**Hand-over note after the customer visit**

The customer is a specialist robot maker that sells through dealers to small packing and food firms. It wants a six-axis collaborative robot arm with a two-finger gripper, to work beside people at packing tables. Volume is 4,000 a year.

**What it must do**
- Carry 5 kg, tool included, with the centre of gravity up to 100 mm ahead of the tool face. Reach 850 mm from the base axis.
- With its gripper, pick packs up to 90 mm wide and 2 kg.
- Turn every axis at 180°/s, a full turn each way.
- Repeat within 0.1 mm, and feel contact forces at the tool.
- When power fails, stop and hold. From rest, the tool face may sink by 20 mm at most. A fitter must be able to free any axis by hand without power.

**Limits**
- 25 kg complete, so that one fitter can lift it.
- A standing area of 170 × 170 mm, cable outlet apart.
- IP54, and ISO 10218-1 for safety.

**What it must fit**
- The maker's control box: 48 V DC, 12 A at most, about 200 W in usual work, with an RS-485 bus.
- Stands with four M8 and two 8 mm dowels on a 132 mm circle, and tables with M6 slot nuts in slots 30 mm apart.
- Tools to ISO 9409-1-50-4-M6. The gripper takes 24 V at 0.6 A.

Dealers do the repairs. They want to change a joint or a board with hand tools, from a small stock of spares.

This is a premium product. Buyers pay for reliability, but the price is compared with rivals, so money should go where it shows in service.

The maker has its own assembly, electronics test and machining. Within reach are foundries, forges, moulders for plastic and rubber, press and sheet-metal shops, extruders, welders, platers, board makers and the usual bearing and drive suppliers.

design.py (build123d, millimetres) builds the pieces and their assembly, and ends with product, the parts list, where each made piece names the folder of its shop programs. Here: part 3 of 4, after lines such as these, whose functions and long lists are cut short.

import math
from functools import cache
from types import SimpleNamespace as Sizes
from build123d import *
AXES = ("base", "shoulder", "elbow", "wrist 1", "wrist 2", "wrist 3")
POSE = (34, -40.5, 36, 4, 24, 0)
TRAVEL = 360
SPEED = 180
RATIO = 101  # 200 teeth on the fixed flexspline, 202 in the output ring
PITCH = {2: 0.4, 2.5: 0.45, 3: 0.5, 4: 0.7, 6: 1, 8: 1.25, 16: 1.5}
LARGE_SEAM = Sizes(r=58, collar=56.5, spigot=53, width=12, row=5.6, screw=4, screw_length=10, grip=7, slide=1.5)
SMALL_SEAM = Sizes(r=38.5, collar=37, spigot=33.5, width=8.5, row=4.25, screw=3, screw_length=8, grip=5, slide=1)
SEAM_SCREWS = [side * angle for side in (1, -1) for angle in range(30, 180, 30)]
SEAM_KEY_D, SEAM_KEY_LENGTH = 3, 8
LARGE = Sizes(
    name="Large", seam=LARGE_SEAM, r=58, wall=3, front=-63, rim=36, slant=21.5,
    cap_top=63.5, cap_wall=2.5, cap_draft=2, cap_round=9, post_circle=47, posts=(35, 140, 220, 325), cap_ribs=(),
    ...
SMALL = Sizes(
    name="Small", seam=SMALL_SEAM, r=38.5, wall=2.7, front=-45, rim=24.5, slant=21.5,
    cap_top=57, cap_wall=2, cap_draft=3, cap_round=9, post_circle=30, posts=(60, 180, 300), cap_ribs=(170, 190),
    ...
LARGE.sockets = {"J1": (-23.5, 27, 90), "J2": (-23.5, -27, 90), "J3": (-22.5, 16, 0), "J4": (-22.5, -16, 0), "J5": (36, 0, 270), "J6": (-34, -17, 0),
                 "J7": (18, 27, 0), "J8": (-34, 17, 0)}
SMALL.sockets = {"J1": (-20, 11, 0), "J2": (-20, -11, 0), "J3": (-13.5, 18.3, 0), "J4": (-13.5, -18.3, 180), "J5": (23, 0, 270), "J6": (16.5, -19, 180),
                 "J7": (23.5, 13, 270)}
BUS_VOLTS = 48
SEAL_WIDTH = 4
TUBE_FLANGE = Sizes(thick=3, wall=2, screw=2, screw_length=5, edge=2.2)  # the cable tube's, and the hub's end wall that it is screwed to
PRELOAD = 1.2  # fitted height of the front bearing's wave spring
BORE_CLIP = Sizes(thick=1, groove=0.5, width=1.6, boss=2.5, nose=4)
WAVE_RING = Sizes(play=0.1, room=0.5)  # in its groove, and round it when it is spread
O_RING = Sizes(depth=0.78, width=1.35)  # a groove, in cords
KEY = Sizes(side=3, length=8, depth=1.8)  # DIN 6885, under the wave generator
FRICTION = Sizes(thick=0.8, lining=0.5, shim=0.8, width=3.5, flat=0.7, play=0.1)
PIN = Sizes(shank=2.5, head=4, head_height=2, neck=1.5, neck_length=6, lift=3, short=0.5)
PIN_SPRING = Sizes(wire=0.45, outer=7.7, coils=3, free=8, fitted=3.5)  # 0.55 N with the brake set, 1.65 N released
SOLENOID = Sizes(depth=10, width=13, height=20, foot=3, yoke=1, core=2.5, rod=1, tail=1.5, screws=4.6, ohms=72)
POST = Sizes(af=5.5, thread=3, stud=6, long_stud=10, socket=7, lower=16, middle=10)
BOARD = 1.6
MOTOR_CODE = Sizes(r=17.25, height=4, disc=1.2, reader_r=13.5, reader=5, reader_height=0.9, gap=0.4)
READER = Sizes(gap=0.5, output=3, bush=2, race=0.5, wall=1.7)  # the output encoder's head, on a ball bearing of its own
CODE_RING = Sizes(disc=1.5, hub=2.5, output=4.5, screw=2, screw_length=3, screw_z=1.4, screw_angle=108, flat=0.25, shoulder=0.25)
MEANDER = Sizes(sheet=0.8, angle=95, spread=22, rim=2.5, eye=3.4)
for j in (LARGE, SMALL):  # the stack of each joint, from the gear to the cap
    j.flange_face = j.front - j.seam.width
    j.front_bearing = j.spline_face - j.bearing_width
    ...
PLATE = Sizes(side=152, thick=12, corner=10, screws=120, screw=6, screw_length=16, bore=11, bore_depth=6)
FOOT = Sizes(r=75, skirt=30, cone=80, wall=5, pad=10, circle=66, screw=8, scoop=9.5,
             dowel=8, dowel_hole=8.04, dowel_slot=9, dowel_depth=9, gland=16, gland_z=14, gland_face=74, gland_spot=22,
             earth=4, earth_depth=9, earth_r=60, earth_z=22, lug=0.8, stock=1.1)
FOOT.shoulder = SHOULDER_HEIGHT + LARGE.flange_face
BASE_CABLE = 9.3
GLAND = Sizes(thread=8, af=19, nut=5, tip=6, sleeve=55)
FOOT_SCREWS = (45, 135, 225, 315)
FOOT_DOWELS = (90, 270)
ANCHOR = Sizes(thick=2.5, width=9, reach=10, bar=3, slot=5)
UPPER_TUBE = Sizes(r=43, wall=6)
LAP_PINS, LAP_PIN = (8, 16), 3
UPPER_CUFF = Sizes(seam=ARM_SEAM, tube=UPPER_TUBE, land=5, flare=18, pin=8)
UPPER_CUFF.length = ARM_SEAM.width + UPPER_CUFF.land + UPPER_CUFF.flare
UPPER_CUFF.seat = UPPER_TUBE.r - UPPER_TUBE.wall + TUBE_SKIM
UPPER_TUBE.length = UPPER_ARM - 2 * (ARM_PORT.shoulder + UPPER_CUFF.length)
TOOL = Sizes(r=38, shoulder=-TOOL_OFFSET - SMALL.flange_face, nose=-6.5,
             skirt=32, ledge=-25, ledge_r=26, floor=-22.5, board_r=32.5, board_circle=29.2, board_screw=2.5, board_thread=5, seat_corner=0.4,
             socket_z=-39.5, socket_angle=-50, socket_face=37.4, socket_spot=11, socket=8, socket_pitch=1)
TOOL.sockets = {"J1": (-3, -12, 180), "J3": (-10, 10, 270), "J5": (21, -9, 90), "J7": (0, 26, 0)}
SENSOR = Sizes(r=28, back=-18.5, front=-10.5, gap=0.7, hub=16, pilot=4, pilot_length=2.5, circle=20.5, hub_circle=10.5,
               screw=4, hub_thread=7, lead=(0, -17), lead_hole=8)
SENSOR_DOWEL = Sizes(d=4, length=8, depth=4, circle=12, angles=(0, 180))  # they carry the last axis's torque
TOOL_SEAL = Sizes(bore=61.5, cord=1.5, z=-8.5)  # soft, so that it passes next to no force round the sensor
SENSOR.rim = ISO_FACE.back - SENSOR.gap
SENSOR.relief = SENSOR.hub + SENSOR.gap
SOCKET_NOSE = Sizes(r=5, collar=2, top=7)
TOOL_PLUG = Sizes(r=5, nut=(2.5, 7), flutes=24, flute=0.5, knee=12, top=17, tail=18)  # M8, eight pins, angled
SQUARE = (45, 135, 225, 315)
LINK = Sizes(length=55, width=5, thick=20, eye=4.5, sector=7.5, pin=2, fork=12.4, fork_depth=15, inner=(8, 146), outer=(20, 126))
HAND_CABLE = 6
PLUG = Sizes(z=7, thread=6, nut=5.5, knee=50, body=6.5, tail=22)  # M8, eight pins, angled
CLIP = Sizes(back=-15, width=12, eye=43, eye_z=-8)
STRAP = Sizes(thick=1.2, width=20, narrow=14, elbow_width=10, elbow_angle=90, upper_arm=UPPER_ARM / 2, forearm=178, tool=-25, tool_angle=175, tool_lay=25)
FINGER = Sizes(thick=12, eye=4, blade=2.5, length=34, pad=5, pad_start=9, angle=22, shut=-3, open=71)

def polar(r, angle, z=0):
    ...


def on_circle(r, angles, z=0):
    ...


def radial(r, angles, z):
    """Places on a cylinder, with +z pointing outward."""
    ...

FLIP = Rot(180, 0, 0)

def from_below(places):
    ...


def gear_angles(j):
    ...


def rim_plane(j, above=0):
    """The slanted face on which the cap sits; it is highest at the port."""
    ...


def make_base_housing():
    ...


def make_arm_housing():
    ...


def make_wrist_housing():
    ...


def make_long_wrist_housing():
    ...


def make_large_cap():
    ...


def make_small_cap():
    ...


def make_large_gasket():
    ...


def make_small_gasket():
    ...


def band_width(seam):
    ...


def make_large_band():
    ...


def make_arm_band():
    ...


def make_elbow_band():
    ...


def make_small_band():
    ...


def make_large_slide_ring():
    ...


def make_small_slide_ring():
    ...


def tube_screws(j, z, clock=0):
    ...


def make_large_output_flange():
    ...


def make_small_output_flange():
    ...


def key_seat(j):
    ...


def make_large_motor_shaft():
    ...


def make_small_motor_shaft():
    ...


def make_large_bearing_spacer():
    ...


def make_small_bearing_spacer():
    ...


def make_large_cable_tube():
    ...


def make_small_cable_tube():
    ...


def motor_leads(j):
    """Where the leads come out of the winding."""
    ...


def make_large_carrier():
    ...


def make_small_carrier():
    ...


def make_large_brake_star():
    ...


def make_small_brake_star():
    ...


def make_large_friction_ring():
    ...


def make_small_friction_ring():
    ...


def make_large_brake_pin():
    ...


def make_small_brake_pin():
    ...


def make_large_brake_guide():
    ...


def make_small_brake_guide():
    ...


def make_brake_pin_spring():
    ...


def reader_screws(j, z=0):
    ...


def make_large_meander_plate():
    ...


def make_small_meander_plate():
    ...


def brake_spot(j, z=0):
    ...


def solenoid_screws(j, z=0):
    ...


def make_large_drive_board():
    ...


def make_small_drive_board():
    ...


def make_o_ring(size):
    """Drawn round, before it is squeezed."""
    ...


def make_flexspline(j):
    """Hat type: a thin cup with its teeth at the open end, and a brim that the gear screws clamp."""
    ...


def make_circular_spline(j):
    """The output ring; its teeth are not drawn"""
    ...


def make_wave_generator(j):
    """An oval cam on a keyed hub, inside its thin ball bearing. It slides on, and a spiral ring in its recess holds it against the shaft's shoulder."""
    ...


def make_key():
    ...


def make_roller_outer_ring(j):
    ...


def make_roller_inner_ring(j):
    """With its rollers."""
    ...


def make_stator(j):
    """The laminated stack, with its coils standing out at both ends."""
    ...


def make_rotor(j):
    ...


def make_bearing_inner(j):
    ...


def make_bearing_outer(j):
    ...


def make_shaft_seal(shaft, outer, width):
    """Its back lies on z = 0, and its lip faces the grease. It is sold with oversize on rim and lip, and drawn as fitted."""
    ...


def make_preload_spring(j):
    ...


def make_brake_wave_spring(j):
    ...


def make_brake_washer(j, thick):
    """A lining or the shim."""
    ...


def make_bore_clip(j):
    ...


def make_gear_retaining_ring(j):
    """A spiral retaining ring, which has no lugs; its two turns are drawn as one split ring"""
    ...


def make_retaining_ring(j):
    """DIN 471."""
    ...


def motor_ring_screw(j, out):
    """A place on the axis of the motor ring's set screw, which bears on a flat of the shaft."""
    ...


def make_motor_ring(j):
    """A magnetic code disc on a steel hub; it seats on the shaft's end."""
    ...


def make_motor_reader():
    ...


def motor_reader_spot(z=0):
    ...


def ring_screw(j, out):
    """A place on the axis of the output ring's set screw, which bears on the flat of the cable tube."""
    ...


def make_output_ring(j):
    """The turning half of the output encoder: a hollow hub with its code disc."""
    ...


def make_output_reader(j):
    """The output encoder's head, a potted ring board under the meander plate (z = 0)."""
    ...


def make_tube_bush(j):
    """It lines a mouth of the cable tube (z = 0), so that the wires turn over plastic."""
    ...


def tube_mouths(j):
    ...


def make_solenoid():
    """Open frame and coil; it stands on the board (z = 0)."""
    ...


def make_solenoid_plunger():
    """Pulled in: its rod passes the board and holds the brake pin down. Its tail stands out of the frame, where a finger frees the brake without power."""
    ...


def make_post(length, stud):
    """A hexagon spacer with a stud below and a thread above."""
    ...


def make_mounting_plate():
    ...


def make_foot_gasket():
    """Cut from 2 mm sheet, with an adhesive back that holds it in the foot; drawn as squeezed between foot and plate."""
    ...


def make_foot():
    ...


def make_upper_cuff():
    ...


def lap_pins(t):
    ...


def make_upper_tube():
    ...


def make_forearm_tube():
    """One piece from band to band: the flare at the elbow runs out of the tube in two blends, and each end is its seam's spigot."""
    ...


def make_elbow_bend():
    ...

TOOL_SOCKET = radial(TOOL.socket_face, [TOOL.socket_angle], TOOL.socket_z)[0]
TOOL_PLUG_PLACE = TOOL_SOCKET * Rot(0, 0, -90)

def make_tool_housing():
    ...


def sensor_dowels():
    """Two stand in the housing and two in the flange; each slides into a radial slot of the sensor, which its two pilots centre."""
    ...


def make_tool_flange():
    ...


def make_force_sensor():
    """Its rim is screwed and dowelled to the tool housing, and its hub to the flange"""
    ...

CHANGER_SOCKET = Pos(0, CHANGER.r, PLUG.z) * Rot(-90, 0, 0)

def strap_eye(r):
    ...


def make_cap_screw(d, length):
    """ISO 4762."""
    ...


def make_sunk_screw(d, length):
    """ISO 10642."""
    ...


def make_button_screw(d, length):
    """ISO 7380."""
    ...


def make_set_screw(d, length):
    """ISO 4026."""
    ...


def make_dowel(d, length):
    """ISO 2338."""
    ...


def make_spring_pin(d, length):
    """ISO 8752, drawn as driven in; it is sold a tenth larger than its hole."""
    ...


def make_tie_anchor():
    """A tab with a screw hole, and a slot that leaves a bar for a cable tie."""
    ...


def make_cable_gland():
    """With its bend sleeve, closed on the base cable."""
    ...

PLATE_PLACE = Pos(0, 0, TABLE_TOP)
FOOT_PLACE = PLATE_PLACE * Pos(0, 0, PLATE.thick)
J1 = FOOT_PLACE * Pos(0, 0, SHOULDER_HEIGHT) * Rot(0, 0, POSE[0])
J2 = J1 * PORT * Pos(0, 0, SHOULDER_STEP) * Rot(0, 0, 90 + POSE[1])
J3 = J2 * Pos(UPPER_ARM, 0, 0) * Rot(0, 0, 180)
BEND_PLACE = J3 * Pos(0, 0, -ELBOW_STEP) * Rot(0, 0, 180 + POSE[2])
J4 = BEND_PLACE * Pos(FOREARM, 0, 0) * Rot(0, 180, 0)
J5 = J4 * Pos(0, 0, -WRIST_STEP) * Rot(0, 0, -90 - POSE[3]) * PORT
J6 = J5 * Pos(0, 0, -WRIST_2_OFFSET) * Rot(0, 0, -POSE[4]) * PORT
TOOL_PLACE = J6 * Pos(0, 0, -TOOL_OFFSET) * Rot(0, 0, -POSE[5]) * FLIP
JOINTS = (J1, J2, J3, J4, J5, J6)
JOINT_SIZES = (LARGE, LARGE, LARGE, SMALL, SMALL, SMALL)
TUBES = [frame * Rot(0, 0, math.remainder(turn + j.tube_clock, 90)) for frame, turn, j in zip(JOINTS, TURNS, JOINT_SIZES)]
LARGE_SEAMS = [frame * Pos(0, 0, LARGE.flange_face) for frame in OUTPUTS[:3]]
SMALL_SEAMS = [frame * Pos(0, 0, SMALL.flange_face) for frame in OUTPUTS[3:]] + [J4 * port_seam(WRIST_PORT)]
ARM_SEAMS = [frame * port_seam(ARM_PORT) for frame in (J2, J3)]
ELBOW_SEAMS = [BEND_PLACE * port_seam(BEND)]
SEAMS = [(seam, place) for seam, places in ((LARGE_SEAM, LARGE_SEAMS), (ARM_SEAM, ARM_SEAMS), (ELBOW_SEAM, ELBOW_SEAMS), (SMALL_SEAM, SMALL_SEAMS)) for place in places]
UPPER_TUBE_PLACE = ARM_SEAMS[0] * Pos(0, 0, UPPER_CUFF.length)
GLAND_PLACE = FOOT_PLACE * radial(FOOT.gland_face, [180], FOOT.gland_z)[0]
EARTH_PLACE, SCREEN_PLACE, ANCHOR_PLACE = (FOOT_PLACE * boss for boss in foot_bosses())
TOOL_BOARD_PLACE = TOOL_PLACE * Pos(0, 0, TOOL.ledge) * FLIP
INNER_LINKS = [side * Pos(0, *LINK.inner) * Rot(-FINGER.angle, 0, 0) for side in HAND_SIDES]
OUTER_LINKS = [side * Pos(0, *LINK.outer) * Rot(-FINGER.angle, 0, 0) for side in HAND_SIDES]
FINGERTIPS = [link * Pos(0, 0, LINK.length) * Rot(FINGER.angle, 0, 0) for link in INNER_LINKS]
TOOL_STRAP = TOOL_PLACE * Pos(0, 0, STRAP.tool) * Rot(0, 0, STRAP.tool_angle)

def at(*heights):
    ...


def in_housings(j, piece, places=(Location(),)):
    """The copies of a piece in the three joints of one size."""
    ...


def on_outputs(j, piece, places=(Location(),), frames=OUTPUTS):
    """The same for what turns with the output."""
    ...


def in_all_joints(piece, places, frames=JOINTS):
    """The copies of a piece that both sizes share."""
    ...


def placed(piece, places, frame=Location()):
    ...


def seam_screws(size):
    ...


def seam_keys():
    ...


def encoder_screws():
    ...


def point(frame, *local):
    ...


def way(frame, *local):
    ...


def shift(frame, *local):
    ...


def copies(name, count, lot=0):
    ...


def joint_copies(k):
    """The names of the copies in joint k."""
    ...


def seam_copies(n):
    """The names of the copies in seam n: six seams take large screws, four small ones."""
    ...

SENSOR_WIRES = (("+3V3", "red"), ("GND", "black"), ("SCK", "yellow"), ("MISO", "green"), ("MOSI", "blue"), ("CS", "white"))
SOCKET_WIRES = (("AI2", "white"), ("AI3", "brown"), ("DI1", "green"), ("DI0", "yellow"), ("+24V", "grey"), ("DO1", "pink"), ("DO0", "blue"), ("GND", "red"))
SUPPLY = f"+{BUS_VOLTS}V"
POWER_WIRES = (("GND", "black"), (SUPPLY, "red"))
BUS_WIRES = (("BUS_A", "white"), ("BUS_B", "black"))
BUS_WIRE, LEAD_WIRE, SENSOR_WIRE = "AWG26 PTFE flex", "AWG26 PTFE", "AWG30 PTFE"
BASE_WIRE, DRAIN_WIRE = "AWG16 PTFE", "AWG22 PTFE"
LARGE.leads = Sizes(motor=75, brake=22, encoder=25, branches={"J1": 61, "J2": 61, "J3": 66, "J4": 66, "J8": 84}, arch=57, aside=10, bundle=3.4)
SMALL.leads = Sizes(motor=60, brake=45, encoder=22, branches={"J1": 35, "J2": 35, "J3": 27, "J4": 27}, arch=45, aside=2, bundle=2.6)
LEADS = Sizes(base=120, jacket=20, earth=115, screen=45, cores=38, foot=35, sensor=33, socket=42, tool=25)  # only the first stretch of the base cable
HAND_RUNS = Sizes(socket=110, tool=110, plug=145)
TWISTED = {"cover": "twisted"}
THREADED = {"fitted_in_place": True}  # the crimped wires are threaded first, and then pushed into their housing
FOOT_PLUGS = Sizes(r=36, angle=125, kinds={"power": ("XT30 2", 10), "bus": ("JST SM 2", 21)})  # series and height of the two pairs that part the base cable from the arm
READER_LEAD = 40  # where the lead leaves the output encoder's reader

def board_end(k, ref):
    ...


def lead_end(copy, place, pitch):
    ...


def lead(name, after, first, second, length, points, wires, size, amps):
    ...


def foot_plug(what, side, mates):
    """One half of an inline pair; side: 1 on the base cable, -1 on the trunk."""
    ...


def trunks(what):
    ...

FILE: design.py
def joint_leads(k):
    j, c, stack, name = JOINT_SIZES[k], joint_copies(k), JOINTS[k], AXES[k].capitalize()
    (motor_x, _, _), (brake_x, brake_y, _), (encoder_x, encoder_y, _) = (j.sockets[ref] for ref in ("J5", "J6", "J7"))
    coil, edge = brake_spot(j) * radial(SOLENOID.depth / 2, [-45], j.plate + 5)[0], j.flat + 5
    motor = [(motor_leads(j).X + 1, 0, j.carrier_top), (edge, 0, j.board), (edge, 0, j.plate), ((motor_x + edge) / 2, 0, j.leads.arch)]
    brake = [((brake_x - j.pin_circle) / 2, (brake_y - SOLENOID.width) / 2, j.plate + 5)]
    encoder = [polar(j.encoder_r + 5, READER_LEAD, j.plate), (encoder_x - 1, encoder_y - 1, j.plate + 2)]
    return [lead(f"{name} {what}", copy if what == "motor" else c.cap_posts[0], lead_end(copy, stack * place, pitch),
                 board_end(k, ref) | {"after": c.cap_posts[0]}, getattr(j.leads, what), [point(stack, *spot) for spot in spots], *wires)
            for what, copy, place, pitch, ref, spots, wires in (
                ("motor", c.stator, Pos(motor_leads(j)), 2.6, "J5", motor, ((("U", "brown"), ("V", "black"), ("W", "grey")), j.motor_wire, j.motor_amps)),
                ("brake", c.solenoid, coil, 1.2, "J6", brake, (((SUPPLY, "red"), ("BRAKE", "black")), LEAD_WIRE, 0.2)),
                ("encoder", c.output_encoder_reader, radial(j.encoder_r, [READER_LEAD], j.plate - READER.output / 2)[0], 0.8, "J7", encoder, (SENSOR_WIRES, SENSOR_WIRE, 0.1)))]


def tool_leads():
    hole, plug = -SENSOR.lead[1], TOOL.sockets["J5"]
    return [lead("Force sensor", "Tool board screw-1", lead_end("Force sensor-1", TOOL_PLACE * Pos(*SENSOR.lead, SENSOR.back) * FLIP * Rot(0, 0, 90), 0.8), board_end(6, "J7"), LEADS.sensor,
                 [point(TOOL_BOARD_PLACE, 0, hole, 6), point(TOOL_BOARD_PLACE, 0, hole + 4.5, 13)], SENSOR_WIRES, SENSOR_WIRE, 0.1),
            lead("Tool socket", "Tool socket-1", lead_end("Tool socket-1", TOOL_PLACE * TOOL_SOCKET * Pos(0, 0, -5) * FLIP, 0.9), board_end(6, "J5") | THREADED, LEADS.socket,
                 [point(TOOL_BOARD_PLACE, *polar(23, -0.7 * TOOL.socket_angle, 14)), point(TOOL_BOARD_PLACE, plug[0], plug[1] + 5, 15)], SOCKET_WIRES, LEAD_WIRE, 0.6)]


def base_harness():
    """The base cable comes from the control box, 6 m away. It ends in the foot: in two plugs, and in a lug each for earth and screen."""
    outward, inward = way(GLAND_PLACE, 0, 0, 1), way(GLAND_PLACE, 0, 0, -1)
    lugs = {name: {"on": screw, "by": f"ring M{FOOT.earth}", "at": point(place), "out": way(place, -1, 0, 0), "row": way(place, 0, 0, 1), **THREADED}
            for name, screw, place in zip(("earth", "screen"), copies("Earth screw", 2), (EARTH_PLACE, SCREEN_PLACE))}
    cores = [*((net, f"power.{pin}", f"{BASE_WIRE} {colour}", LARGE.bus_amps) for pin, (net, colour) in enumerate(POWER_WIRES, 1)),
             *((net, f"bus.{pin}", f"{LEAD_WIRE} {colour}", 0.1) for pin, (net, colour) in enumerate(BUS_WIRES, 1)),
             ("PE", "earth.1", f"{BASE_WIRE} green-yellow", 0), ("SCREEN", "screen.1", f"{DRAIN_WIRE} grey", 0)]
    return {"name": "Base cable", "after": "Earth screw-1",
            "ends": {"box": {"by": "open", "at": point(GLAND_PLACE, 0, 0, LEADS.base), "out": inward},
                     "cores": {"by": "strip", "at": point(GLAND_PLACE, 0, 0, -LEADS.jacket), "along": inward}, **lugs,
                     **{what: foot_plug(what, 1, f"{what.capitalize()} to base joint.near") | THREADED for what in FOOT_PLUGS.kinds}},
            "holds": {"gland": {"by": "Cable gland-1", "at": point(GLAND_PLACE), "along": outward}},
            "runs": [["box", LEADS.base, "gland", LEADS.jacket, "cores"], ["cores", LEADS.earth, "earth"], ["cores", LEADS.screen, "screen"],
                     ["cores", LEADS.cores, "power"], {"via": ["cores", LEADS.cores, "bus"], **TWISTED}],
            "wires": [[net, f"cores.{pin}", end, size, amps] for pin, (net, end, size, amps) in enumerate(cores, 1)],
            "cables": [{"kind": f"screened hybrid cable: three cores {BASE_WIRE}, a 120 ohm twisted pair and a drain wire", "d": BASE_CABLE, "from": "box", "to": "cores",
                        "cores": [[net, str(pin), str(pin), size, amps] for pin, (net, _, size, amps) in enumerate(cores, 1)]}]}

def gripper_harness():
    """From the tool socket round the tool housing to the quick changer. It turns with the gripper, so every axis keeps its full turns.

    The socket gives the gripper 24 V; its outputs open and shut the fingers, and its inputs read their width and grip.
    """
    inlet = TOOL_PLACE * TOOL_PLUG_PLACE * Pos(TOOL_PLUG.tail, 0, TOOL_PLUG.knee)
    outlet = TOOL_PLACE * Pos(PLUG.tail, PLUG.knee, PLUG.z)
    eyes = {"Tool strap": TOOL_STRAP * Pos(strap_eye(TOOL.r), 0) * Rot(STRAP.tool_lay, 0, 0),
            "Cable holder": TOOL_PLACE * Pos(0, -CLIP.eye, CLIP.eye_z) * Rot(0, 90, 0)}
    under = [point(TOOL_PLACE, *polar(CLIP.eye + 4, angle, z)) for angle, z in ((-120, -45), (-155, -47))]
    over = [point(TOOL_PLACE, *polar(CLIP.eye + 3, angle, z)) for angle, z in ((-50, 0), (0, 12))]
    return {"name": "Gripper cable",
            "ends": {"socket": {"on": "Tool socket-1", "drawn": "Tool plug-1", "by": "M8 8", "at": point(inlet), "out": way(inlet, 1, 0, 0)},
                     "plug": {"on": "Quick changer-1", "drawn": "Gripper plug-1", "by": "M8 8", "at": point(outlet), "out": way(outlet, 1, 0, 0)}},
            "holds": {name: {"by": f"{name}-1", "at": point(eye), "along": way(eye, 0, 0, 1)} for name, eye in eyes.items()},
            "runs": [["socket", HAND_RUNS.socket, *under, "Tool strap", HAND_RUNS.tool, "Cable holder", HAND_RUNS.plug, *over, "plug"]],
            "cables": [{"kind": "8x0.14 robot cable, dark grey", "d": HAND_CABLE, "from": "socket", "to": "plug",
                        "cores": [[net, str(pin), str(pin), colour, 0.6 if net in ("+24V", "GND") else 0.1] for pin, (net, colour) in enumerate(SOCKET_WIRES, 1)]}]}


def harnesses():
    return [base_harness(), gripper_harness(), *trunks("power"), *trunks("bus"), *(each for k in range(6) for each in joint_leads(k)), *tool_leads()]


# ================================================================ the product: pieces, bodies, joints and order of assembly
GREY, BLUE, SILVER, DARK = "#8b8b89 paint", "#a5cbe4 plastic", "#cfd0cf paint", "dark grey rubber"
WROUGHT, CAST, CORED = "aluminium 6061-T6", "aluminium A380", "aluminium A356"
GRIPPER = "two-finger servo gripper with motor, lead screw and quick changer, 110 mm, 40 N, 24 V 0.6 A"
LINKS = ("base", "shoulder", "upper arm", "forearm", "wrist 1", "wrist 2", "wrist 3")
HOUSING_LINKS = ("shoulder", "upper arm", "upper arm", "forearm", "wrist 1", "wrist 2")
OUTPUT_LINKS = ("base", "shoulder", "forearm", "wrist 1", "wrist 2", "wrist 3")
HOUSINGS = ("Base housing-1", "Arm housing-1", "Arm housing-2", "Wrist housing-1", "Long wrist housing-1", "Wrist housing-2")
COLLARS = ("Foot-1", HOUSINGS[0], "Elbow bend-1", HOUSINGS[1], HOUSINGS[2], "Elbow bend-1", HOUSINGS[4], HOUSINGS[5], "Tool housing-1", HOUSINGS[3])
BANDS = ("Large band-1", "Large band-2", "Large band-3", "Arm band-1", "Arm band-2", "Elbow band-1", "Small band-1", "Small band-2", "Small band-3", "Small band-4")
STRAPS = {"Tool strap-1": "Tool housing-1", "Forearm strap-1": "Forearm tube-1", "Elbow strap-1": "Large band-3", "Upper arm strap-1": "Upper tube-1"}
SIDES = ("left", "right")


def made(name, material, finish):
    return {name: {"folder": name.lower().replace(" ", "_"), "material": material, "finish": finish}}


def bought(name, sold_as, material, finish, grams=None, **more):
    return {name: {"bought": sold_as, "material": material, "finish": finish, **({"grams": grams} if grams else {}), **more}}


def thread(d, place, start, end, male=False, pitch=None):
    return {"male": male, "d": d, "pitch": pitch or PITCH[d], "from": point(place, 0, 0, start), "to": point(place, 0, 0, end)}


def o_ring(size, material):
    return {"bought": f"ORING {size.bore}x{size.cord}", "material": material, "finish": "black rubber"}


def post(name, length, stud):
    threads = [thread(POST.thread, Location(), 0, -stud, male=True), thread(POST.thread, Location(), length, length - POST.socket)]
    return bought(name, f"hexagon spacer M3 x {length}, male-female, stud {stud}", "steel", "zinc steel", round(0.2 * length), threads=threads)


def joint_pieces(j, gear_size, rating, grams):
    n, shaft = j.name, 2 * j.brake_seat
    gear = f"strain wave reducer size {gear_size}, 100:1, high-torque hat type with sealed crossed roller bearing"
    motor = f"frameless servo motor {2 * j.stator_r} x {j.stack}, {rating}"
    encoder = f"absolute hollow-shaft encoder {2 * j.encoder_r:g}, bore {2 * j.encoder_seat:g}, with its own preloaded balls, 19 bit, 3.3 V 0.2 W"
    washer = f"{shaft} x {shaft + 2 * FRICTION.width:g}"
    listed = {}
    for name, material, finish in (
            ("cap", "PC-ABS", BLUE), ("gasket", "foam", "grey foam"), ("band", "rubber NBR", DARK),
            ("brake pin", "alloy steel 42CrMo4", "steel"), ("brake guide", "alloy steel 42CrMo4", "steel"), ("friction ring", "stainless steel 430", "stainless steel"),
            ("slide ring", "PTFE", "#b9bbbd plastic"), ("output flange", WROUGHT, "aluminium"), ("cable tube", WROUGHT, "aluminium"),
            ("motor shaft", "alloy steel 42CrMo4", "steel"), ("carrier", WROUGHT, "aluminium"), ("brake star", "stainless steel 420", "stainless steel"),
            ("drive board", "FR4", "green"), ("meander plate", "stainless steel 304", "stainless steel"), ("bearing spacer", "mild steel S235", "steel")):
        listed |= made(f"{n} {name}", material, finish)
    for name in ("flexspline", "roller outer ring", "circular spline", "wave generator"):
        listed |= bought(f"{n} {name}", gear, "steel", "steel", grams[name])
    return listed | {
        **bought(f"{n} roller inner ring", gear, "steel", "steel", grams["roller inner ring"],
                 threads=[thread(j.gear_screw, place, 0, j.spline_width + 1) for place in on_circle(j.spline_circle, gear_angles(j), j.spline_face + j.spline_width)]),
        **bought(f"{n} stator", motor, "electrical steel and copper", "copper", grams["stator"]),
        **bought(f"{n} rotor", motor, "steel and magnets", "nickel", grams["rotor"]),
        **bought(f"{n} flange seal", f"shaft seal {2 * j.track:g} x {2 * j.flange_seal_r:g} x {j.flange_seal_width} NBR", "rubber NBR", "black rubber", 2),
        **bought(f"{n} motor seal", f"shaft seal {2 * j.seal_seat:g} x {2 * j.motor_seal_r:g} x {SEAL_WIDTH} NBR", "rubber NBR", "black rubber", 2),
        **bought(f"{n} preload spring", f"wave spring washer for bearing {j.bearing}, {j.strip} thick, free height {j.preload_free}", "spring steel", "blackened steel", flexible=True),
        **bought(f"{n} brake wave spring", f"wave spring washer for shaft {shaft}, {j.brake_strip} thick, free height {j.brake_free}", "stainless spring steel 301", "steel", flexible=True),
        **bought(f"{n} brake lining", f"friction washer {washer} x {FRICTION.lining}, resin-bonded lining, friction 0.4 dry", "bakelite", "brown"),
        **bought(f"{n} brake shim", f"shim washer {washer} x {FRICTION.shim}, from a set in steps of 0.1", "steel", "steel"),
        **bought(f"{n} cable bush", f"push-in cable bushing for a {2 * j.tube_bore:g} mm bore", "PA6", "black plastic"),
        **{f"{n} {name} O-ring": o_ring(size, "rubber NBR") for name, size in (("brim", j.brim_ring), ("spline", j.spline_ring))},
        **bought(f"{n} retaining ring", f"circlip DIN 471 {shaft} x {j.clip}", "spring steel", "blackened steel", flexible=True),
        **bought(f"{n} gear retaining ring", f"spiral retaining ring (lugless circlip) for a DIN 471 groove, {2 * j.wave_seat:g} x {j.wave_ring.thick}",
                 "spring steel", "blackened steel", flexible=True),
        **bought(f"{n} bore clip", f"snap ring circlip for bore {2 * j.bearing_r:g} x {BORE_CLIP.thick}", "spring steel", "blackened steel", flexible=True),
        **bought(f"{n} motor encoder ring", f"magnetic nonius encoder disc {2 * MOTOR_CODE.r:g}, 32 and 31 pole pairs, on a hub of bore {shaft}", "steel", "dark grey", 8,
                 threads=[thread(CODE_RING.screw, motor_ring_screw(j, FRICTION.flat), 0, CODE_RING.hub)]),
        **bought(f"{n} output encoder ring", encoder, "steel", "dark grey", grams["ring"], threads=[thread(CODE_RING.screw, ring_screw(j, CODE_RING.flat), 0, CODE_RING.hub)]),
        **bought(f"{n} output encoder reader", encoder, "aluminium", "black paint", grams["head"],
                 threads=[thread(2, place, 0, -READER.output) for place in reader_screws(j)]),
        **post(f"{n} cap post", j.top_post, POST.stud),
        f"{n} bearing inner ring": {"bought": f"BEARING {j.bearing}"},
        f"{n} bearing outer ring": {"bought": f"BEARING {j.bearing}"},
        f"{n} gear screw": {"bought": f"ISO4762 M{j.gear_screw}x{j.gear_screw_length}"},
        f"{n} flange screw": {"bought": f"ISO4762 M{j.gear_screw}x{j.flange_screw_length}"},
        f"{n} seam screw": {"bought": f"ISO10642 M{j.seam.screw}x{j.seam.screw_length}"}}


def pieces():
    solenoid = f"push-pull solenoid, {SOLENOID.ohms} ohms, stroke {PIN.lift}: holds 4.5 N on 0.9 W, starts with 1.5 N on a pulse of {BUS_VOLTS} V"
    listed = {}
    for name in ("Base housing", "Arm housing", "Wrist housing", "Long wrist housing"):
        listed |= made(name, CAST, GREY)
    for name in ("Mounting plate", "Upper tube", "Forearm tube", "Upper cuff", "Tool housing", "Tool flange"):
        listed |= made(name, WROUGHT, "aluminium")
    for name, finish, grams in (("Gripper bracket", "aluminium", 200), ("Gripper body", "aluminium", 388),
                                ("Gripper cover", "#e6e7e6 paint", 45), ("Inner link", "aluminium", 20), ("Outer link", "aluminium", 15), ("Fingertip", "aluminium", 11)):
        listed |= bought(name, GRIPPER, "aluminium", finish, grams)
    for name, standard in (("Foot screw", "ISO4762 M8x20"), ("Foot dowel", "ISO2338 8x20"), ("Encoder ring screw", "ISO4026 M2x3"),
                           ("Earth screw", "ISO4762 M4x8"), ("Anchor screw", "ISO4762 M4x10"), ("Cable tube screw", "ISO10642 M2x5"), ("Sensor rim screw", "ISO10642 M4x8"),
                           ("Alignment screw", "ISO4026 M3x8"), ("Solenoid screw", "ISO4762 M2x4"), ("Reader screw", "ISO4762 M2x3"),
                           ("Cap screw", "ISO7380 M3x8"), ("Sensor screw", "ISO10642 M4x10"), ("Tool board screw", "ISO4762 M2.5x6"),
                           ("Tool dowel", "ISO2338 6x10"), ("Sensor dowel", "ISO2338 4x8"), ("Changer screw", "ISO4762 M6x12"), ("Table screw", "ISO4762 M6x16")):
        listed[name] = {"bought": standard, "finish": "zinc steel"}
    listed |= bought("Upper tube pin", f"slotted spring pin ISO 8752 {LAP_PIN} x {UPPER_CUFF.pin}", "spring steel", "blackened steel")
    for name, width in (("Upper arm strap", STRAP.width), ("Elbow strap", STRAP.elbow_width), ("Forearm strap", STRAP.width), ("Tool strap", STRAP.narrow)):
        listed |= bought(name, f"hook-and-loop {name.lower()}, {width} wide", "fabric", "black fabric", flexible=True)
    return listed | {
        **made("Foot", CORED, SILVER),
        **made("Foot gasket", "foam", "grey foam"),
        **made("Elbow bend", CORED, GREY),
        **made("Arm band", "rubber NBR", DARK),
        **made("Elbow band", "rubber NBR", DARK),
        **made("Brake pin spring", "spring steel", "steel"),
        **made("Tool board", "FR4", "green"),
        **joint_pieces(LARGE, 25, "48 V, 1.6 N m at 12 A, 2 N m peak", {"flexspline": 130, "roller outer ring": 510, "roller inner ring": 430, "circular spline": 165,
                                                              "wave generator": 155, "stator": 520, "rotor": 195, "ring": 16, "head": 7}),
        **joint_pieces(SMALL, 14, "48 V, 0.21 N m at 1.6 A, 0.38 N m peak", {"flexspline": 42, "roller outer ring": 162, "roller inner ring": 120, "circular spline": 35,
                                                                  "wave generator": 31, "stator": 140, "rotor": 28, "ring": 9, "head": 4}),
        **post("Carrier post", POST.lower, POST.long_stud),
        **post("Board post", POST.middle, POST.stud),
        **bought("Brake solenoid", solenoid, "steel and copper", "zinc steel", 13,
                 threads=[thread(2, Pos(0, side * SOLENOID.screws), 0, 3) for side in (1, -1)]),
        **bought("Solenoid plunger", solenoid, "steel", "steel", 2),
        **bought("Motor encoder reader", "off-axis magnetic nonius encoder chip iC-MU150, 5 V 0.3 W", "epoxy", "black plastic", 0.1),
        **bought("Shaft key", f"parallel key DIN 6885 A {KEY.side} x {KEY.side} x {KEY.length}", "steel", "steel"),
        "Tool O-ring": o_ring(TOOL_SEAL, "silicone"),
        **bought("Force sensor", "sealed six-axis force and torque sensor 56 x 8, 3.3 V 0.2 W", "stainless steel", "stainless steel", 95,
                 threads=[thread(SENSOR.screw, place, SENSOR.back, SENSOR.rim) for place in on_circle(SENSOR.circle, SQUARE)]
                 + [thread(SENSOR.screw, place, 0, -SENSOR.hub_thread) for place in on_circle(SENSOR.hub_circle, SQUARE, SENSOR.front)]),
        **bought("Tool socket", "M8 panel socket, 8 pins, 30 V 1.5 A, with leads", "brass", "nickel", 7,
                 threads=[thread(TOOL.socket, Location(), start, end, male=True, pitch=TOOL.socket_pitch) for start, end in ((0, -5), (SOCKET_NOSE.collar, SOCKET_NOSE.top))]),
        **bought("Tool plug", "angled M8 plug with coupling nut, 8 pins, moulded onto the gripper's cable", "PBT", "white plastic", 7,
                 threads=[thread(TOOL.socket, Location(), *TOOL_PLUG.nut, pitch=TOOL.socket_pitch)]),
        **bought("Cable gland", "cable gland M16 x 1.5 with strain relief and bend sleeve, for cables of 5 to 10 mm", "PA6", "black plastic", 8,
                 threads=[thread(FOOT.gland, Location(), 0, -GLAND.thread, male=True)]),
        **bought("Tie anchor", "cable tie anchor mount for an M4 screw", "PA6", "black plastic"),
        **bought("Quick changer", GRIPPER, "aluminium", "aluminium", 60, threads=[thread(TOOL.socket, CHANGER_SOCKET, 0, -PLUG.thread - 1, pitch=TOOL.socket_pitch)]),
        **bought("Gripper plug", "angled M8 plug, 8 pins, moulded onto the gripper's cable", "PBT", "#3f8fd8 plastic", 9,
                 threads=[thread(TOOL.socket, Location(), 0, -PLUG.thread, male=True, pitch=TOOL.socket_pitch)]),
        **bought("Cable holder", GRIPPER, "PA6", "white plastic", 4),
        **bought("Link guard", GRIPPER, "PA6", "dark grey plastic", 1),
        **bought("Link shield", GRIPPER, "PA6", "dark grey plastic", 0.5),
        **bought("Finger pad", GRIPPER, "rubber EPDM", DARK, 3)}


def hand():
    return ["Gripper bracket-1", "Gripper body-1", *copies("Gripper cover", 2)]


def bodies():
    listed = {
        "base": [],
        "shoulder": [],
        "upper arm": ["Upper tube-1", *copies("Upper cuff", 2), *copies("Upper tube pin", 4), "Upper arm strap-1"],
        "forearm": ["Elbow bend-1", "Forearm tube-1", "Elbow strap-1", "Forearm strap-1"],
        "wrist 1": [],
        "wrist 2": [],
        "wrist 3": ["Tool housing-1", "Force sensor-1", "Tool flange-1", "Tool O-ring-1", *copies("Sensor dowel", 4), *copies("Sensor screw", 4),
                    *copies("Sensor rim screw", 4), "Tool board-1", *copies("Tool board screw", 3), "Tool socket-1", "Tool dowel-1", "Quick changer-1",
                    *copies("Changer screw", 4), *hand(), "Gripper plug-1", "Tool plug-1", "Cable holder-1", "Tool strap-1"]}
    for n, link in enumerate((*OUTPUT_LINKS[:3], "upper arm", "upper arm", "forearm", *OUTPUT_LINKS[3:], "forearm")):
        s = seam_copies(n)
        listed[link] += [*s.screws, s.key, s.band, *s.slide]
    for k, axis in enumerate(AXES):
        c = joint_copies(k)
        listed[HOUSING_LINKS[k]] += [
            c.housing, c.cap, c.gasket, *c.cap_screws, c.flexspline, c.roller_outer_ring, *c.gear_screws, c.motor_seal, c.stator, c.outer_rings[1],
            c.bore_clip, c.carrier, *c.carrier_posts, *c.board_posts, *c.cap_posts, c.drive_board, c.motor_reader, c.solenoid, *c.solenoid_screws,
            c.brake_guide, c.pin_spring, c.meander_plate, c.output_encoder_reader, *c.reader_screws, c.brim_ring]
        listed[OUTPUT_LINKS[k]] += [c.roller_inner_ring, c.circular_spline, c.output_flange, *c.flange_screws, c.cable_tube, *c.tube_screws, c.flange_seal,
                                    c.preload_spring, c.outer_rings[0], c.output_encoder_ring, c.ring_screws[1], c.spline_ring, *c.bushes]
        listed[f"{axis} rotor"] = [c.motor_shaft, c.rotor, c.wave_generator, c.key, *c.inner_rings, *c.clips, *c.friction_rings, *c.linings,
                                   *c.brake_springs, c.brake_shim, c.motor_encoder_ring, c.ring_screws[0], c.gear_retaining_ring, c.bearing_spacer]
        listed[f"{axis} brake star"] = [c.brake_star]
        listed[f"{axis} brake pin"] = [c.brake_pin]
        listed[f"{axis} plunger"] = [c.plunger]
    for n, side in enumerate(SIDES, 1):
        listed[f"{side} inner link"] = [f"Inner link-{n}", f"Link guard-{n}", f"Link shield-{n}"]
        listed[f"{side} outer link"] = [f"Outer link-{n}", f"Link guard-{n + 2}", f"Link shield-{n + 2}"]
        listed[f"{side} fingertip"] = [f"Fingertip-{n}", f"Finger pad-{n}"]
    return listed


def joins():
    listed = [[band, collar, "press"] for band, collar in zip(BANDS, COLLARS)]  # stretched on by hand
    listed += [[dowel, "Mounting plate-1", "press"] for dowel in copies("Foot dowel", 2)] + [["Tool dowel-1", "Tool flange-1", "press"]]
    listed += [[dowel, seat, "press"] for n, seat in enumerate(("Tool housing-1", "Tool flange-1")) for dowel in copies("Sensor dowel", 2, n)]
    listed += [[strap, limb, "tie"] for strap, limb in STRAPS.items()]  # hook-and-loop tape closes on itself
    listed += [["Foot gasket-1", "Foot-1", "glue"]]
    listed += [[end, "Upper tube-1", "glue"] for end in copies("Upper cuff", 2)] + [[pin, "Upper tube-1", "press"] for pin in copies("Upper tube pin", 4)]
    for c in map(joint_copies, range(6)):
        listed += [[c.stator, c.housing, "glue"], [c.rotor, c.motor_shaft, "glue"], [c.motor_reader, c.drive_board, "solder"]]
        listed += [[piece, c.motor_shaft, "press"] for piece in c.inner_rings] + [[bush, c.cable_tube, "press"] for bush in c.bushes]
        listed += [[c.flange_seal, c.output_flange, "press"], [c.motor_seal, c.housing, "press"]]
        listed += [[c.brake_guide, c.carrier, "press"], [c.gasket, c.cap, "glue"]]
        listed += [[clip, c.motor_shaft, "snap"] for clip in (*c.clips, c.gear_retaining_ring)] + [[c.bore_clip, c.carrier, "snap"]]
    return listed


def hinge(name, on, moves, place, axis, **more):
    return {"name": name, "type": "hinge", "on": on, "moves": moves, "at": point(place), "axis": way(place, *axis), **more}


def arm_joints():
    """Each axis lies in its output bearing; the wrist axes count toward their outputs.

    There are no hard stops: the program keeps the upper arm off the table, and the folded elbow from laying the wrist on the shoulder.
    """
    listed = []
    for k, (axis, frame, j) in enumerate(zip(AXES, JOINTS, JOINT_SIZES)):
        listed.append(hinge(axis, LINKS[k], LINKS[k + 1], frame * Pos(0, 0, j.gear_face - j.gear_grip / 2), (0, 0, 1 if j is LARGE else -1),
                            range=[-TRAVEL - POSE[k], TRAVEL - POSE[k]]))
    for k, (axis, frame, j) in enumerate(zip(AXES, JOINTS, JOINT_SIZES)):
        listed.append(hinge(f"{axis} rotor", HOUSING_LINKS[k], f"{axis} rotor", frame * Pos(0, 0, j.rear_bearing), (0, 0, 1 if j is LARGE else -1)))
    return listed


def brake_joints():
    """The brakes are drawn released: the solenoid holds the pin down against its spring. The star slips on the shaft when the pin catches it."""
    listed = []
    for axis, frame, j, link, c in zip(AXES, JOINTS, JOINT_SIZES, HOUSING_LINKS, map(joint_copies, range(6))):
        slide = {"type": "slide", "on": link, "axis": way(frame, 0, 0, 1), "range": [0, PIN.lift]}
        listed += [hinge(f"{axis} brake slip", f"{axis} rotor", f"{axis} brake star", frame * Pos(0, 0, j.star_z), (0, 0, 1), holds_by=[c.linings[0], c.brake_star]),
                   slide | {"name": f"{axis} brake", "moves": f"{axis} plunger", "at": point(frame * brake_spot(j, j.plate)), "holds_by": [c.solenoid, c.plunger]},
                   slide | {"name": f"{axis} brake pin", "moves": f"{axis} brake pin", "at": point(frame * brake_spot(j, j.carrier_face))}]
    return listed


def brake_stops():
    return [{"joint": f"{axis} brake", "at": end, "between": [joint_copies(k).plunger, joint_copies(k).solenoid]} for k, axis in enumerate(AXES) for end in (0, PIN.lift)]


def brake_followers():
    return [{"joint": f"{axis} brake pin", "between": [joint_copies(k).brake_pin, joint_copies(k).plunger], "toward": 1} for k, axis in enumerate(AXES)]


def brake_springs():
    return [{"copy": joint_copies(k).pin_spring, "from": [HOUSING_LINKS[k], point(frame * brake_spot(j, j.pin_head - PIN_SPRING.fitted))],
             "to": [f"{AXES[k]} brake pin", point(frame * brake_spot(j, j.pin_head))]} for k, (frame, j) in enumerate(zip(JOINTS, JOINT_SIZES))]


def finger_joints():
    listed = []
    for side, inner, outer, tip in zip(SIDES, INNER_LINKS, OUTER_LINKS, FINGERTIPS):
        stroke = {"range": [FINGER.shut - FINGER.angle, FINGER.open - FINGER.angle]} if side == "left" else {}
        listed += [hinge(f"{side} finger", "wrist 3", f"{side} inner link", inner, (-1, 0, 0), **stroke),
                   hinge(f"{side} outer link", "wrist 3", f"{side} outer link", outer, (-1, 0, 0)),
                   hinge(f"{side} fingertip", f"{side} inner link", f"{side} fingertip", tip, (-1, 0, 0))]
    return listed


def finger_loops():
    return [{"between": [f"{side} fingertip", f"{side} outer link"], "at": point(link, 0, 0, LINK.length), "axis": way(link, 1, 0, 0)} for side, link in zip(SIDES, OUTER_LINKS)]


def couples():
    """The output turns the rotor's way; at base and shoulder it is the housing that moves, and so the other way."""
    listed = [{"follows": f"{axis} rotor", "drive": axis, "ratio": -RATIO if k < 2 else RATIO, "unit": True,
               "between": [joint_copies(k).wave_generator, joint_copies(k).flexspline if k < 2 else joint_copies(k).circular_spline]} for k, axis in enumerate(AXES)]
    return listed + [{"follows": "right finger", "drive": "left finger", "ratio": 1, "between": ["Inner link-2", "Inner link-1"], "unit": True}]


def drives():
    listed = [{"joint": axis, "by": [joint_copies(k).stator, joint_copies(k).rotor], "rated": j.rated, "peak": j.peak, "speed": SPEED, "brake": True}
              for k, (axis, j) in enumerate(zip(AXES, JOINT_SIZES))]
    return listed + [{"joint": "left finger", "by": ["Gripper body-1", "Inner link-1"], "rated": 4.4, "peak": 4.4, "speed": 70, "brake": True}]


def put(what, frame, side=1, travel=40):
    """Along the frame's z, from above (1) or below (-1)."""
    return {"put": [what] if isinstance(what, str) else list(what), "from": way(frame, 0, 0, side), "travel": travel}


def group(name, first, *steps):
    return {"group": name, "steps": [{"put": [first] if isinstance(first, str) else first}, *steps]}


def joint_steps(k):
    """A joint is built on the bench, all but its cap.

    A mandrel through the shaft's bore leads the rotor into the stator against the magnets' pull, and backs the shaft while the front bearing is pressed on.
    """
    c, frame, axis, j = joint_copies(k), JOINTS[k], AXES[k], JOINT_SIZES[k]
    rear = lambda what, travel=80: put(what, frame, 1, travel)
    front = lambda what, travel=80: put(what, frame, -1, travel)
    brake = (c.pin_spring, c.brake_pin, c.brake_shim, *c.brake_springs, c.friction_rings[0], c.linings[0], c.brake_star, c.linings[1],
             c.friction_rings[1], c.clips[1])
    return [
        group(f"{axis} carrier", c.carrier, rear(c.brake_guide), front([c.inner_rings[1], c.outer_rings[1]]), front(c.bore_clip)),
        group(f"{axis} shaft", c.motor_shaft, rear(c.rotor), rear(f"@{axis} carrier"), rear(c.bearing_spacer), rear(c.clips[0])),
        group(f"{axis} gear", [c.flexspline, c.roller_outer_ring, c.roller_inner_ring, c.circular_spline, c.wave_generator], rear(c.brim_ring), front(c.spline_ring)),
        group(f"{axis} output", c.output_flange, rear(c.cable_tube), front(c.tube_screws), rear(c.flange_seal, 150), rear(c.preload_spring, 150), front(c.bushes[0])),
        group(f"{axis} board", c.drive_board, front(c.motor_reader), rear([c.solenoid, c.plunger]), front(c.solenoid_screws)),
        group(f"{axis} encoder", [c.output_encoder_reader, c.output_encoder_ring], rear(c.meander_plate), rear(c.reader_screws)),
        group(f"{axis} cap", c.cap, front(c.gasket)),
        group(f"{axis} joint", c.housing, front(c.motor_seal), rear(c.stator, 100), rear(f"@{axis} shaft", 160), rear(c.carrier_posts),
              {"put": [c.key], "path": [shift(frame, 5, 0, 0), shift(frame, 0, 0, -40)]}, front(f"@{axis} gear"),
              front(c.gear_screws), front(c.gear_retaining_ring), front([c.inner_rings[0], c.outer_rings[0]]), front(f"@{axis} output", 150), front(c.flange_screws),
              *map(rear, brake), rear(c.motor_encoder_ring), put(c.ring_screws[0], frame * motor_ring_screw(j, 0), travel=70),
              rear(f"@{axis} board"), rear(c.board_posts), rear(f"@{axis} encoder"), put(c.ring_screws[1], TUBES[k] * ring_screw(j, 0), travel=70),
              rear(c.cap_posts), rear(c.bushes[1]))]


def seam_steps(n):
    """The alignment screw, the ten screws crosswise, and the band."""
    (seam, place), s = SEAMS[n], seam_copies(n)
    holes = radial(seam.collar, SEAM_SCREWS, seam.row)
    return [put(s.key, seam_keys()[n], travel=12), *[put(s.screws[i], place * holes[i], travel=14) for i in (4, 9, 0, 5, 3, 6, 2, 8, 1, 7)],
            {"put": [s.band], "in_place": "opened"}]


def turning_seam_steps(n, what, side):
    """side: 1 if the spigot comes to the collar, -1 if the collar comes to the spigot."""
    place = SEAMS[n][1]
    return [*[put(ring, place, side) for ring in seam_copies(n).slide], put(what, place, side), *seam_steps(n)]


def tube_group(name, cuffs, frame, pins):
    return group(name.lower(), f"{name}-1", put(cuffs[0], frame, -1), put(cuffs[1], frame),
                 *[put(pin, frame * place, travel=12) for pin, place in zip(copies(f"{name} pin", 4), pins)])


def order():
    steps = [step for k in range(6) for step in joint_steps(k)]
    steps += [
        tube_group("Upper tube", copies("Upper cuff", 2), UPPER_TUBE_PLACE, lap_pins(UPPER_TUBE)),
        group("tool flange", "Tool flange-1", put(copies("Sensor dowel", 2, 1), TOOL_PLACE, -1), {"put": ["Tool O-ring-1"], "in_place": "opened"}),
        group("tool end", "Tool housing-1", put(copies("Sensor dowel", 2), TOOL_PLACE), put("Force sensor-1", TOOL_PLACE),
              put(copies("Sensor rim screw", 4), TOOL_PLACE, -1, 60), put("@tool flange", TOOL_PLACE),
              put(copies("Sensor screw", 4), TOOL_PLACE), put("Tool board-1", TOOL_PLACE, -1), put(copies("Tool board screw", 3), TOOL_PLACE, -1),
              put("Tool socket-1", TOOL_PLACE * TOOL_SOCKET)),
        {"put": ["Mounting plate-1"]}, put(copies("Table screw", 4), FOOT_PLACE), put(copies("Foot dowel", 2), FOOT_PLACE),
        group("foot", "Foot-1", put("Cable gland-1", GLAND_PLACE), put(copies("Earth screw", 2), EARTH_PLACE),
              put("Tie anchor-1", ANCHOR_PLACE), put("Anchor screw-1", ANCHOR_PLACE), put("Foot gasket-1", FOOT_PLACE, -1)),
        put("@foot", FOOT_PLACE), put(copies("Foot screw", 4), FOOT_PLACE, travel=120)]
    for n, what, side in ((0, "@base joint", 1), (1, "@shoulder joint", 1), (3, "@upper tube", 1), (4, "@elbow joint", -1), (2, "Elbow bend-1", -1),
                          (5, "Forearm tube-1", 1), (9, "@wrist 1 joint", -1), (6, "@wrist 2 joint", -1), (7, "@wrist 3 joint", -1), (8, "@tool end", -1)):
        steps += turning_seam_steps(n, what, side)
    for axis, c, frame in zip(AXES, map(joint_copies, range(6)), JOINTS):
        steps += [put(f"@{axis} cap", frame, travel=60), put(c.cap_screws, frame, travel=20)]
    fingers = [*copies("Inner link", 2), *copies("Outer link", 2), *copies("Link guard", 4), *copies("Link shield", 4), *copies("Fingertip", 2), *copies("Finger pad", 2)]
    return steps + [put("Tool dowel-1", TOOL_PLACE), put(["Quick changer-1", "Cable holder-1"], TOOL_PLACE), put(copies("Changer screw", 4), TOOL_PLACE),
                    put(hand() + fingers, TOOL_PLACE), put("Gripper plug-1", TOOL_PLACE * CHANGER_SOCKET), put("Tool plug-1", TOOL_PLACE * TOOL_SOCKET),
                    {"put": list(STRAPS), "in_place": "wound"}]


SHOW = [
    {"move": {"base": -40, "shoulder": 0, "elbow": 25, "wrist 1": -25, "wrist 2": 60, "left finger": 45}, "seconds": 1.3},
    {"move": {"shoulder": 12, "elbow": 15, "wrist 1": -27}, "seconds": 0.7},
    {"move": {"left finger": 0}, "seconds": 0.7},
    {"move": {"base": -75, "shoulder": -40, "elbow": 50, "wrist 1": -10, "wrist 2": 70}, "seconds": 1.1},
    {"move": {"wrist 3": 120}, "seconds": 0.9},
    {"move": {axis: 0 for axis in AXES}, "seconds": 1.4}]


if __name__ == "__main__":
    assembly = Compound(children=[
        PLATE_PLACE * make_mounting_plate(),  # Mounting plate-1
        *placed(make_dowel(FOOT.dowel, 20), on_circle(FOOT.circle, FOOT_DOWELS), PLATE_PLACE),  # Foot dowel
        *placed(make_cap_screw(PLATE.screw, PLATE.screw_length), GridLocations(PLATE.screws, PLATE.screws, 2, 2), FOOT_PLACE * Pos(0, 0, -PLATE.bore_depth)),  # Table screw
        FOOT_PLACE * make_foot(),  # Foot-1
        FOOT_PLACE * make_foot_gasket(),  # Foot gasket-1
        *placed(make_cap_screw(FOOT.screw, 20), on_circle(FOOT.circle, FOOT_SCREWS, FOOT.pad), FOOT_PLACE),  # Foot screw
        GLAND_PLACE * make_cable_gland(),  # Cable gland-1
        *placed(make_cap_screw(FOOT.earth, 8), [boss * Pos(0, 0, FOOT.lug) for boss in (EARTH_PLACE, SCREEN_PLACE)]),  # Earth screw
        ANCHOR_PLACE * make_tie_anchor(),  # Tie anchor-1
        ANCHOR_PLACE * Pos(0, 0, ANCHOR.thick) * make_cap_screw(FOOT.earth, 10),  # Anchor screw-1
        J1 * make_base_housing(),  # Base housing-1
        *placed(make_arm_housing(), (J2, J3)),  # Arm housing
        *placed(make_wrist_housing(), (J4, J6)),  # Wrist housing
        J5 * make_long_wrist_housing(),  # Long wrist housing-1
        *placed(make_upper_cuff(), ARM_SEAMS),  # Upper cuff
        UPPER_TUBE_PLACE * make_upper_tube(),  # Upper tube-1
        *placed(make_spring_pin(LAP_PIN, UPPER_CUFF.pin), from_below(lap_pins(UPPER_TUBE)), UPPER_TUBE_PLACE),  # Upper tube pin
        BEND_PLACE * make_elbow_bend(),  # Elbow bend-1
        ELBOW_SEAMS[0] * make_forearm_tube(),  # Forearm tube-1
        *placed(make_sunk_screw(LARGE_SEAM.screw, LARGE_SEAM.screw_length), seam_screws(LARGE_SEAM.screw)),  # Large seam screw
        *placed(make_sunk_screw(SMALL_SEAM.screw, SMALL_SEAM.screw_length), seam_screws(SMALL_SEAM.screw)),  # Small seam screw
        *placed(make_set_screw(SEAM_KEY_D, SEAM_KEY_LENGTH), seam_keys()),  # Alignment screw
        *placed(make_large_band(), LARGE_SEAMS),  # Large band
        *placed(make_arm_band(), ARM_SEAMS),  # Arm band
        *placed(make_elbow_band(), ELBOW_SEAMS),  # Elbow band
        *placed(make_small_band(), SMALL_SEAMS),  # Small band
        *placed(make_large_slide_ring(), [seam * Pos(0, 0, band_width(LARGE_SEAM)) for seam in LARGE_SEAMS]),  # Large slide ring
        *placed(make_small_slide_ring(), [seam * Pos(0, 0, band_width(SMALL_SEAM)) for seam in SMALL_SEAMS]),  # Small slide ring
        *in_housings(LARGE, make_large_cap()),  # Large cap
        *in_housings(LARGE, make_large_gasket(), [rim_plane(LARGE).location]),  # Large gasket
        *in_housings(LARGE, make_flexspline(LARGE)),  # Large flexspline
        *in_housings(LARGE, make_roller_outer_ring(LARGE)),  # Large roller outer ring
        *on_outputs(LARGE, make_roller_inner_ring(LARGE)),  # Large roller inner ring
        *on_outputs(LARGE, make_circular_spline(LARGE)),  # Large circular spline
        *in_housings(LARGE, make_wave_generator(LARGE)),  # Large wave generator

        *in_housings(LARGE, make_cap_screw(LARGE.gear_screw, LARGE.gear_screw_length), from_below(on_circle(LARGE.gear_circle, gear_angles(LARGE), LARGE.gear_face - LARGE.gear_grip))),  # Large gear screw
        *on_outputs(LARGE, make_large_output_flange()),  # Large output flange
        *on_outputs(LARGE, make_cap_screw(LARGE.gear_screw, LARGE.flange_screw_length), from_below(on_circle(LARGE.spline_circle, gear_angles(LARGE), LARGE.flange_face))),  # Large flange screw
        *in_housings(LARGE, make_o_ring(LARGE.brim_ring), at(LARGE.gear_face - O_RING.depth * LARGE.brim_ring.cord / 2)),  # Large brim O-ring
        *on_outputs(LARGE, make_o_ring(LARGE.spline_ring), at(LARGE.spline_face + O_RING.depth * LARGE.spline_ring.cord / 2)),  # Large spline O-ring
        *on_outputs(LARGE, make_large_cable_tube(), frames=TUBES),  # Large cable tube
        *on_outputs(LARGE, make_tube_bush(LARGE), tube_mouths(LARGE)),  # Large cable bush
        *on_outputs(LARGE, make_shaft_seal(LARGE.track, LARGE.flange_seal_r, LARGE.flange_seal_width), at(LARGE.flange_seal)),  # Large flange seal
        *in_housings(LARGE, make_shaft_seal(LARGE.seal_seat, LARGE.motor_seal_r, SEAL_WIDTH), from_below(at(LARGE.gear_face + SEAL_WIDTH))),  # Large motor seal
        *in_housings(LARGE, make_bearing_inner(LARGE), at(LARGE.front_bearing, LARGE.rear_bearing)),  # Large bearing inner ring
        *in_housings(LARGE, make_bearing_outer(LARGE), at(LARGE.front_bearing, LARGE.rear_bearing)),  # Large bearing outer ring
        *in_housings(LARGE, make_large_motor_shaft()),  # Large motor shaft
        *in_housings(LARGE, make_stator(LARGE)),  # Large stator
        *in_housings(LARGE, make_rotor(LARGE)),  # Large rotor
        *in_housings(LARGE, make_preload_spring(LARGE), at(LARGE.front_bearing - PRELOAD)),  # Large preload spring
        *in_housings(LARGE, make_large_carrier()),  # Large carrier
        *in_housings(LARGE, make_bore_clip(LARGE), at(LARGE.rear_bearing - BORE_CLIP.thick - 0.1)),  # Large bore clip
        *in_housings(LARGE, make_retaining_ring(LARGE), at(*LARGE.clips)),  # Large retaining ring
        *in_housings(LARGE, make_gear_retaining_ring(LARGE), at(LARGE.wave_groove + WAVE_RING.play)),  # Large gear retaining ring
        *in_housings(LARGE, make_large_bearing_spacer(), at(LARGE.spacer)),  # Large bearing spacer
        *in_housings(LARGE, make_large_friction_ring(), at(*LARGE.friction_rings)),  # Large friction ring
        *in_housings(LARGE, make_brake_washer(LARGE, FRICTION.lining), at(*LARGE.linings)),  # Large brake lining
        *in_housings(LARGE, make_brake_washer(LARGE, FRICTION.shim), at(LARGE.shim)),  # Large brake shim
        *in_housings(LARGE, make_brake_wave_spring(LARGE), at(*LARGE.springs)),  # Large brake wave spring
        *in_housings(LARGE, make_large_brake_star(), at(LARGE.star_z)),  # Large brake star
        *in_housings(LARGE, make_large_brake_guide(), [brake_spot(LARGE, LARGE.carrier_top)]),  # Large brake guide
        *in_housings(LARGE, make_large_brake_pin(), [brake_spot(LARGE, LARGE.pin_head)]),  # Large brake pin
        *in_housings(LARGE, make_motor_ring(LARGE), at(LARGE.motor_ring)),  # Large motor encoder ring
        *in_housings(LARGE, make_large_drive_board(), at(LARGE.board)),  # Large drive board
        *on_outputs(LARGE, make_output_ring(LARGE), at(LARGE.output_ring), TUBES),  # Large output encoder ring
        *in_housings(LARGE, make_output_reader(LARGE), at(LARGE.plate)),  # Large output encoder reader
        *in_housings(LARGE, make_large_meander_plate(), at(LARGE.plate)),  # Large meander plate
        *in_housings(LARGE, make_post(LARGE.top_post, POST.stud), on_circle(LARGE.post_circle, LARGE.posts, LARGE.plate + MEANDER.sheet)),  # Large cap post
        *in_housings(SMALL, make_small_cap()),  # Small cap
        *in_housings(SMALL, make_small_gasket(), [rim_plane(SMALL).location]),  # Small gasket
        *in_housings(SMALL, make_flexspline(SMALL)),  # Small flexspline
        *in_housings(SMALL, make_roller_outer_ring(SMALL)),  # Small roller outer ring
        *on_outputs(SMALL, make_roller_inner_ring(SMALL)),  # Small roller inner ring
        *on_outputs(SMALL, make_circular_spline(SMALL)),  # Small circular spline
        *in_housings(SMALL, make_wave_generator(SMALL)),  # Small wave generator
        *in_housings(SMALL, make_cap_screw(SMALL.gear_screw, SMALL.gear_screw_length), from_below(on_circle(SMALL.gear_circle, gear_angles(SMALL), SMALL.gear_face - SMALL.gear_grip))),  # Small gear screw
        *on_outputs(SMALL, make_small_output_flange()),  # Small output flange
        *on_outputs(SMALL, make_cap_screw(SMALL.gear_screw, SMALL.flange_screw_length), from_below(on_circle(SMALL.spline_circle, gear_angles(SMALL), SMALL.flange_face))),  # Small flange screw
        *in_housings(SMALL, make_o_ring(SMALL.brim_ring), at(SMALL.gear_face - O_RING.depth * SMALL.brim_ring.cord / 2)),  # Small brim O-ring
        *on_outputs(SMALL, make_o_ring(SMALL.spline_ring), at(SMALL.spline_face + O_RING.depth * SMALL.spline_ring.cord / 2)),  # Small spline O-ring
        *on_outputs(SMALL, make_small_cable_tube(), frames=TUBES),  # Small cable tube
        *on_outputs(SMALL, make_tube_bush(SMALL), tube_mouths(SMALL)),  # Small cable bush
        *on_outputs(SMALL, make_shaft_seal(SMALL.track, SMALL.flange_seal_r, SMALL.flange_seal_width), at(SMALL.flange_seal)),  # Small flange seal
        *in_housings(SMALL, make_shaft_seal(SMALL.seal_seat, SMALL.motor_seal_r, SEAL_WIDTH), from_below(at(SMALL.gear_face + SEAL_WIDTH))),  # Small motor seal
        *in_housings(SMALL, make_bearing_inner(SMALL), at(SMALL.front_bearing, SMALL.rear_bearing)),  # Small bearing inner ring
        *in_housings(SMALL, make_bearing_outer(SMALL), at(SMALL.front_bearing, SMALL.rear_bearing)),  # Small bearing outer ring
        *in_housings(SMALL, make_small_motor_shaft()),  # Small motor shaft
        *in_housings(SMALL, make_stator(SMALL)),  # Small stator
        *in_housings(SMALL, make_rotor(SMALL)),  # Small rotor
        *in_housings(SMALL, make_preload_spring(SMALL), at(SMALL.front_bearing - PRELOAD)),  # Small preload spring
        *in_housings(SMALL, make_small_carrier()),  # Small carrier
        *in_housings(SMALL, make_bore_clip(SMALL), at(SMALL.rear_bearing - BORE_CLIP.thick - 0.1)),  # Small bore clip
        *in_housings(SMALL, make_retaining_ring(SMALL), at(*SMALL.clips)),  # Small retaining ring
        *in_housings(SMALL, make_gear_retaining_ring(SMALL), at(SMALL.wave_groove + WAVE_RING.play)),  # Small gear retaining ring
        *in_housings(SMALL, make_small_bearing_spacer(), at(SMALL.spacer)),  # Small bearing spacer
        *in_housings(SMALL, make_small_friction_ring(), at(*SMALL.friction_rings)),  # Small friction ring
        *in_housings(SMALL, make_brake_washer(SMALL, FRICTION.lining), at(*SMALL.linings)),  # Small brake lining
        *in_housings(SMALL, make_brake_washer(SMALL, FRICTION.shim), at(SMALL.shim)),  # Small brake shim
        *in_housings(SMALL, make_brake_wave_spring(SMALL), at(*SMALL.springs)),  # Small brake wave spring
        *in_housings(SMALL, make_small_brake_star(), at(SMALL.star_z)),  # Small brake star
        *in_housings(SMALL, make_small_brake_guide(), [brake_spot(SMALL, SMALL.carrier_top)]),  # Small brake guide
        *in_housings(SMALL, make_small_brake_pin(), [brake_spot(SMALL, SMALL.pin_head)]),  # Small brake pin
        *in_housings(SMALL, make_motor_ring(SMALL), at(SMALL.motor_ring)),  # Small motor encoder ring
        *in_housings(SMALL, make_small_drive_board(), at(SMALL.board)),  # Small drive board
        *on_outputs(SMALL, make_output_ring(SMALL), at(SMALL.output_ring), TUBES),  # Small output encoder ring
        *in_housings(SMALL, make_output_reader(SMALL), at(SMALL.plate)),  # Small output encoder reader
        *in_housings(SMALL, make_small_meander_plate(), at(SMALL.plate)),  # Small meander plate
        *in_housings(SMALL, make_post(SMALL.top_post, POST.stud), on_circle(SMALL.post_circle, SMALL.posts, SMALL.plate + MEANDER.sheet)),  # Small cap post
        *in_all_joints(make_post(POST.lower, POST.long_stud), lambda j: on_circle(j.post_circle, j.posts, j.carrier_top)),  # Carrier post
        *in_all_joints(make_post(POST.middle, POST.stud), lambda j: on_circle(j.post_circle, j.posts, j.board + BOARD)),  # Board post
        *in_all_joints(make_brake_pin_spring(), lambda j: [brake_spot(j, j.pin_head - PIN_SPRING.fitted)]),  # Brake pin spring
        *in_all_joints(make_solenoid(), lambda j: [brake_spot(j, j.board + BOARD)]),  # Brake solenoid
        *in_all_joints(make_solenoid_plunger(), lambda j: [brake_spot(j, j.board + BOARD)]),  # Solenoid plunger
        *in_all_joints(make_cap_screw(2, 4), lambda j: from_below(solenoid_screws(j, j.board))),  # Solenoid screw
        *in_all_joints(make_motor_reader(), lambda j: [motor_reader_spot(j.board - MOTOR_CODE.reader_height)]),  # Motor encoder reader
        *in_all_joints(make_cap_screw(2, 3), lambda j: reader_screws(j, j.plate + MEANDER.sheet)),  # Reader screw
        *placed(make_set_screw(CODE_RING.screw, CODE_RING.screw_length), encoder_screws()),  # Encoder ring screw
        *in_all_joints(make_sunk_screw(TUBE_FLANGE.screw, TUBE_FLANGE.screw_length), lambda j: tube_screws(j, j.hub_end), TUBES),  # Cable tube screw
        *in_all_joints(make_key(), lambda j: [key_seat(j)]),  # Shaft key
        *in_all_joints(make_button_screw(POST.thread, 8), lambda j: on_circle(j.post_circle, j.posts, j.cap_seat + j.cap_wall)),  # Cap screw
        TOOL_PLACE * make_tool_housing(),  # Tool housing-1
        TOOL_PLACE * make_force_sensor(),  # Force sensor-1
        TOOL_PLACE * make_tool_flange(),  # Tool flange-1
        TOOL_PLACE * Pos(0, 0, TOOL_SEAL.z) * make_o_ring(TOOL_SEAL),  # Tool O-ring-1
        *placed(make_dowel(SENSOR_DOWEL.d, SENSOR_DOWEL.length), sensor_dowels(), TOOL_PLACE),  # Sensor dowel
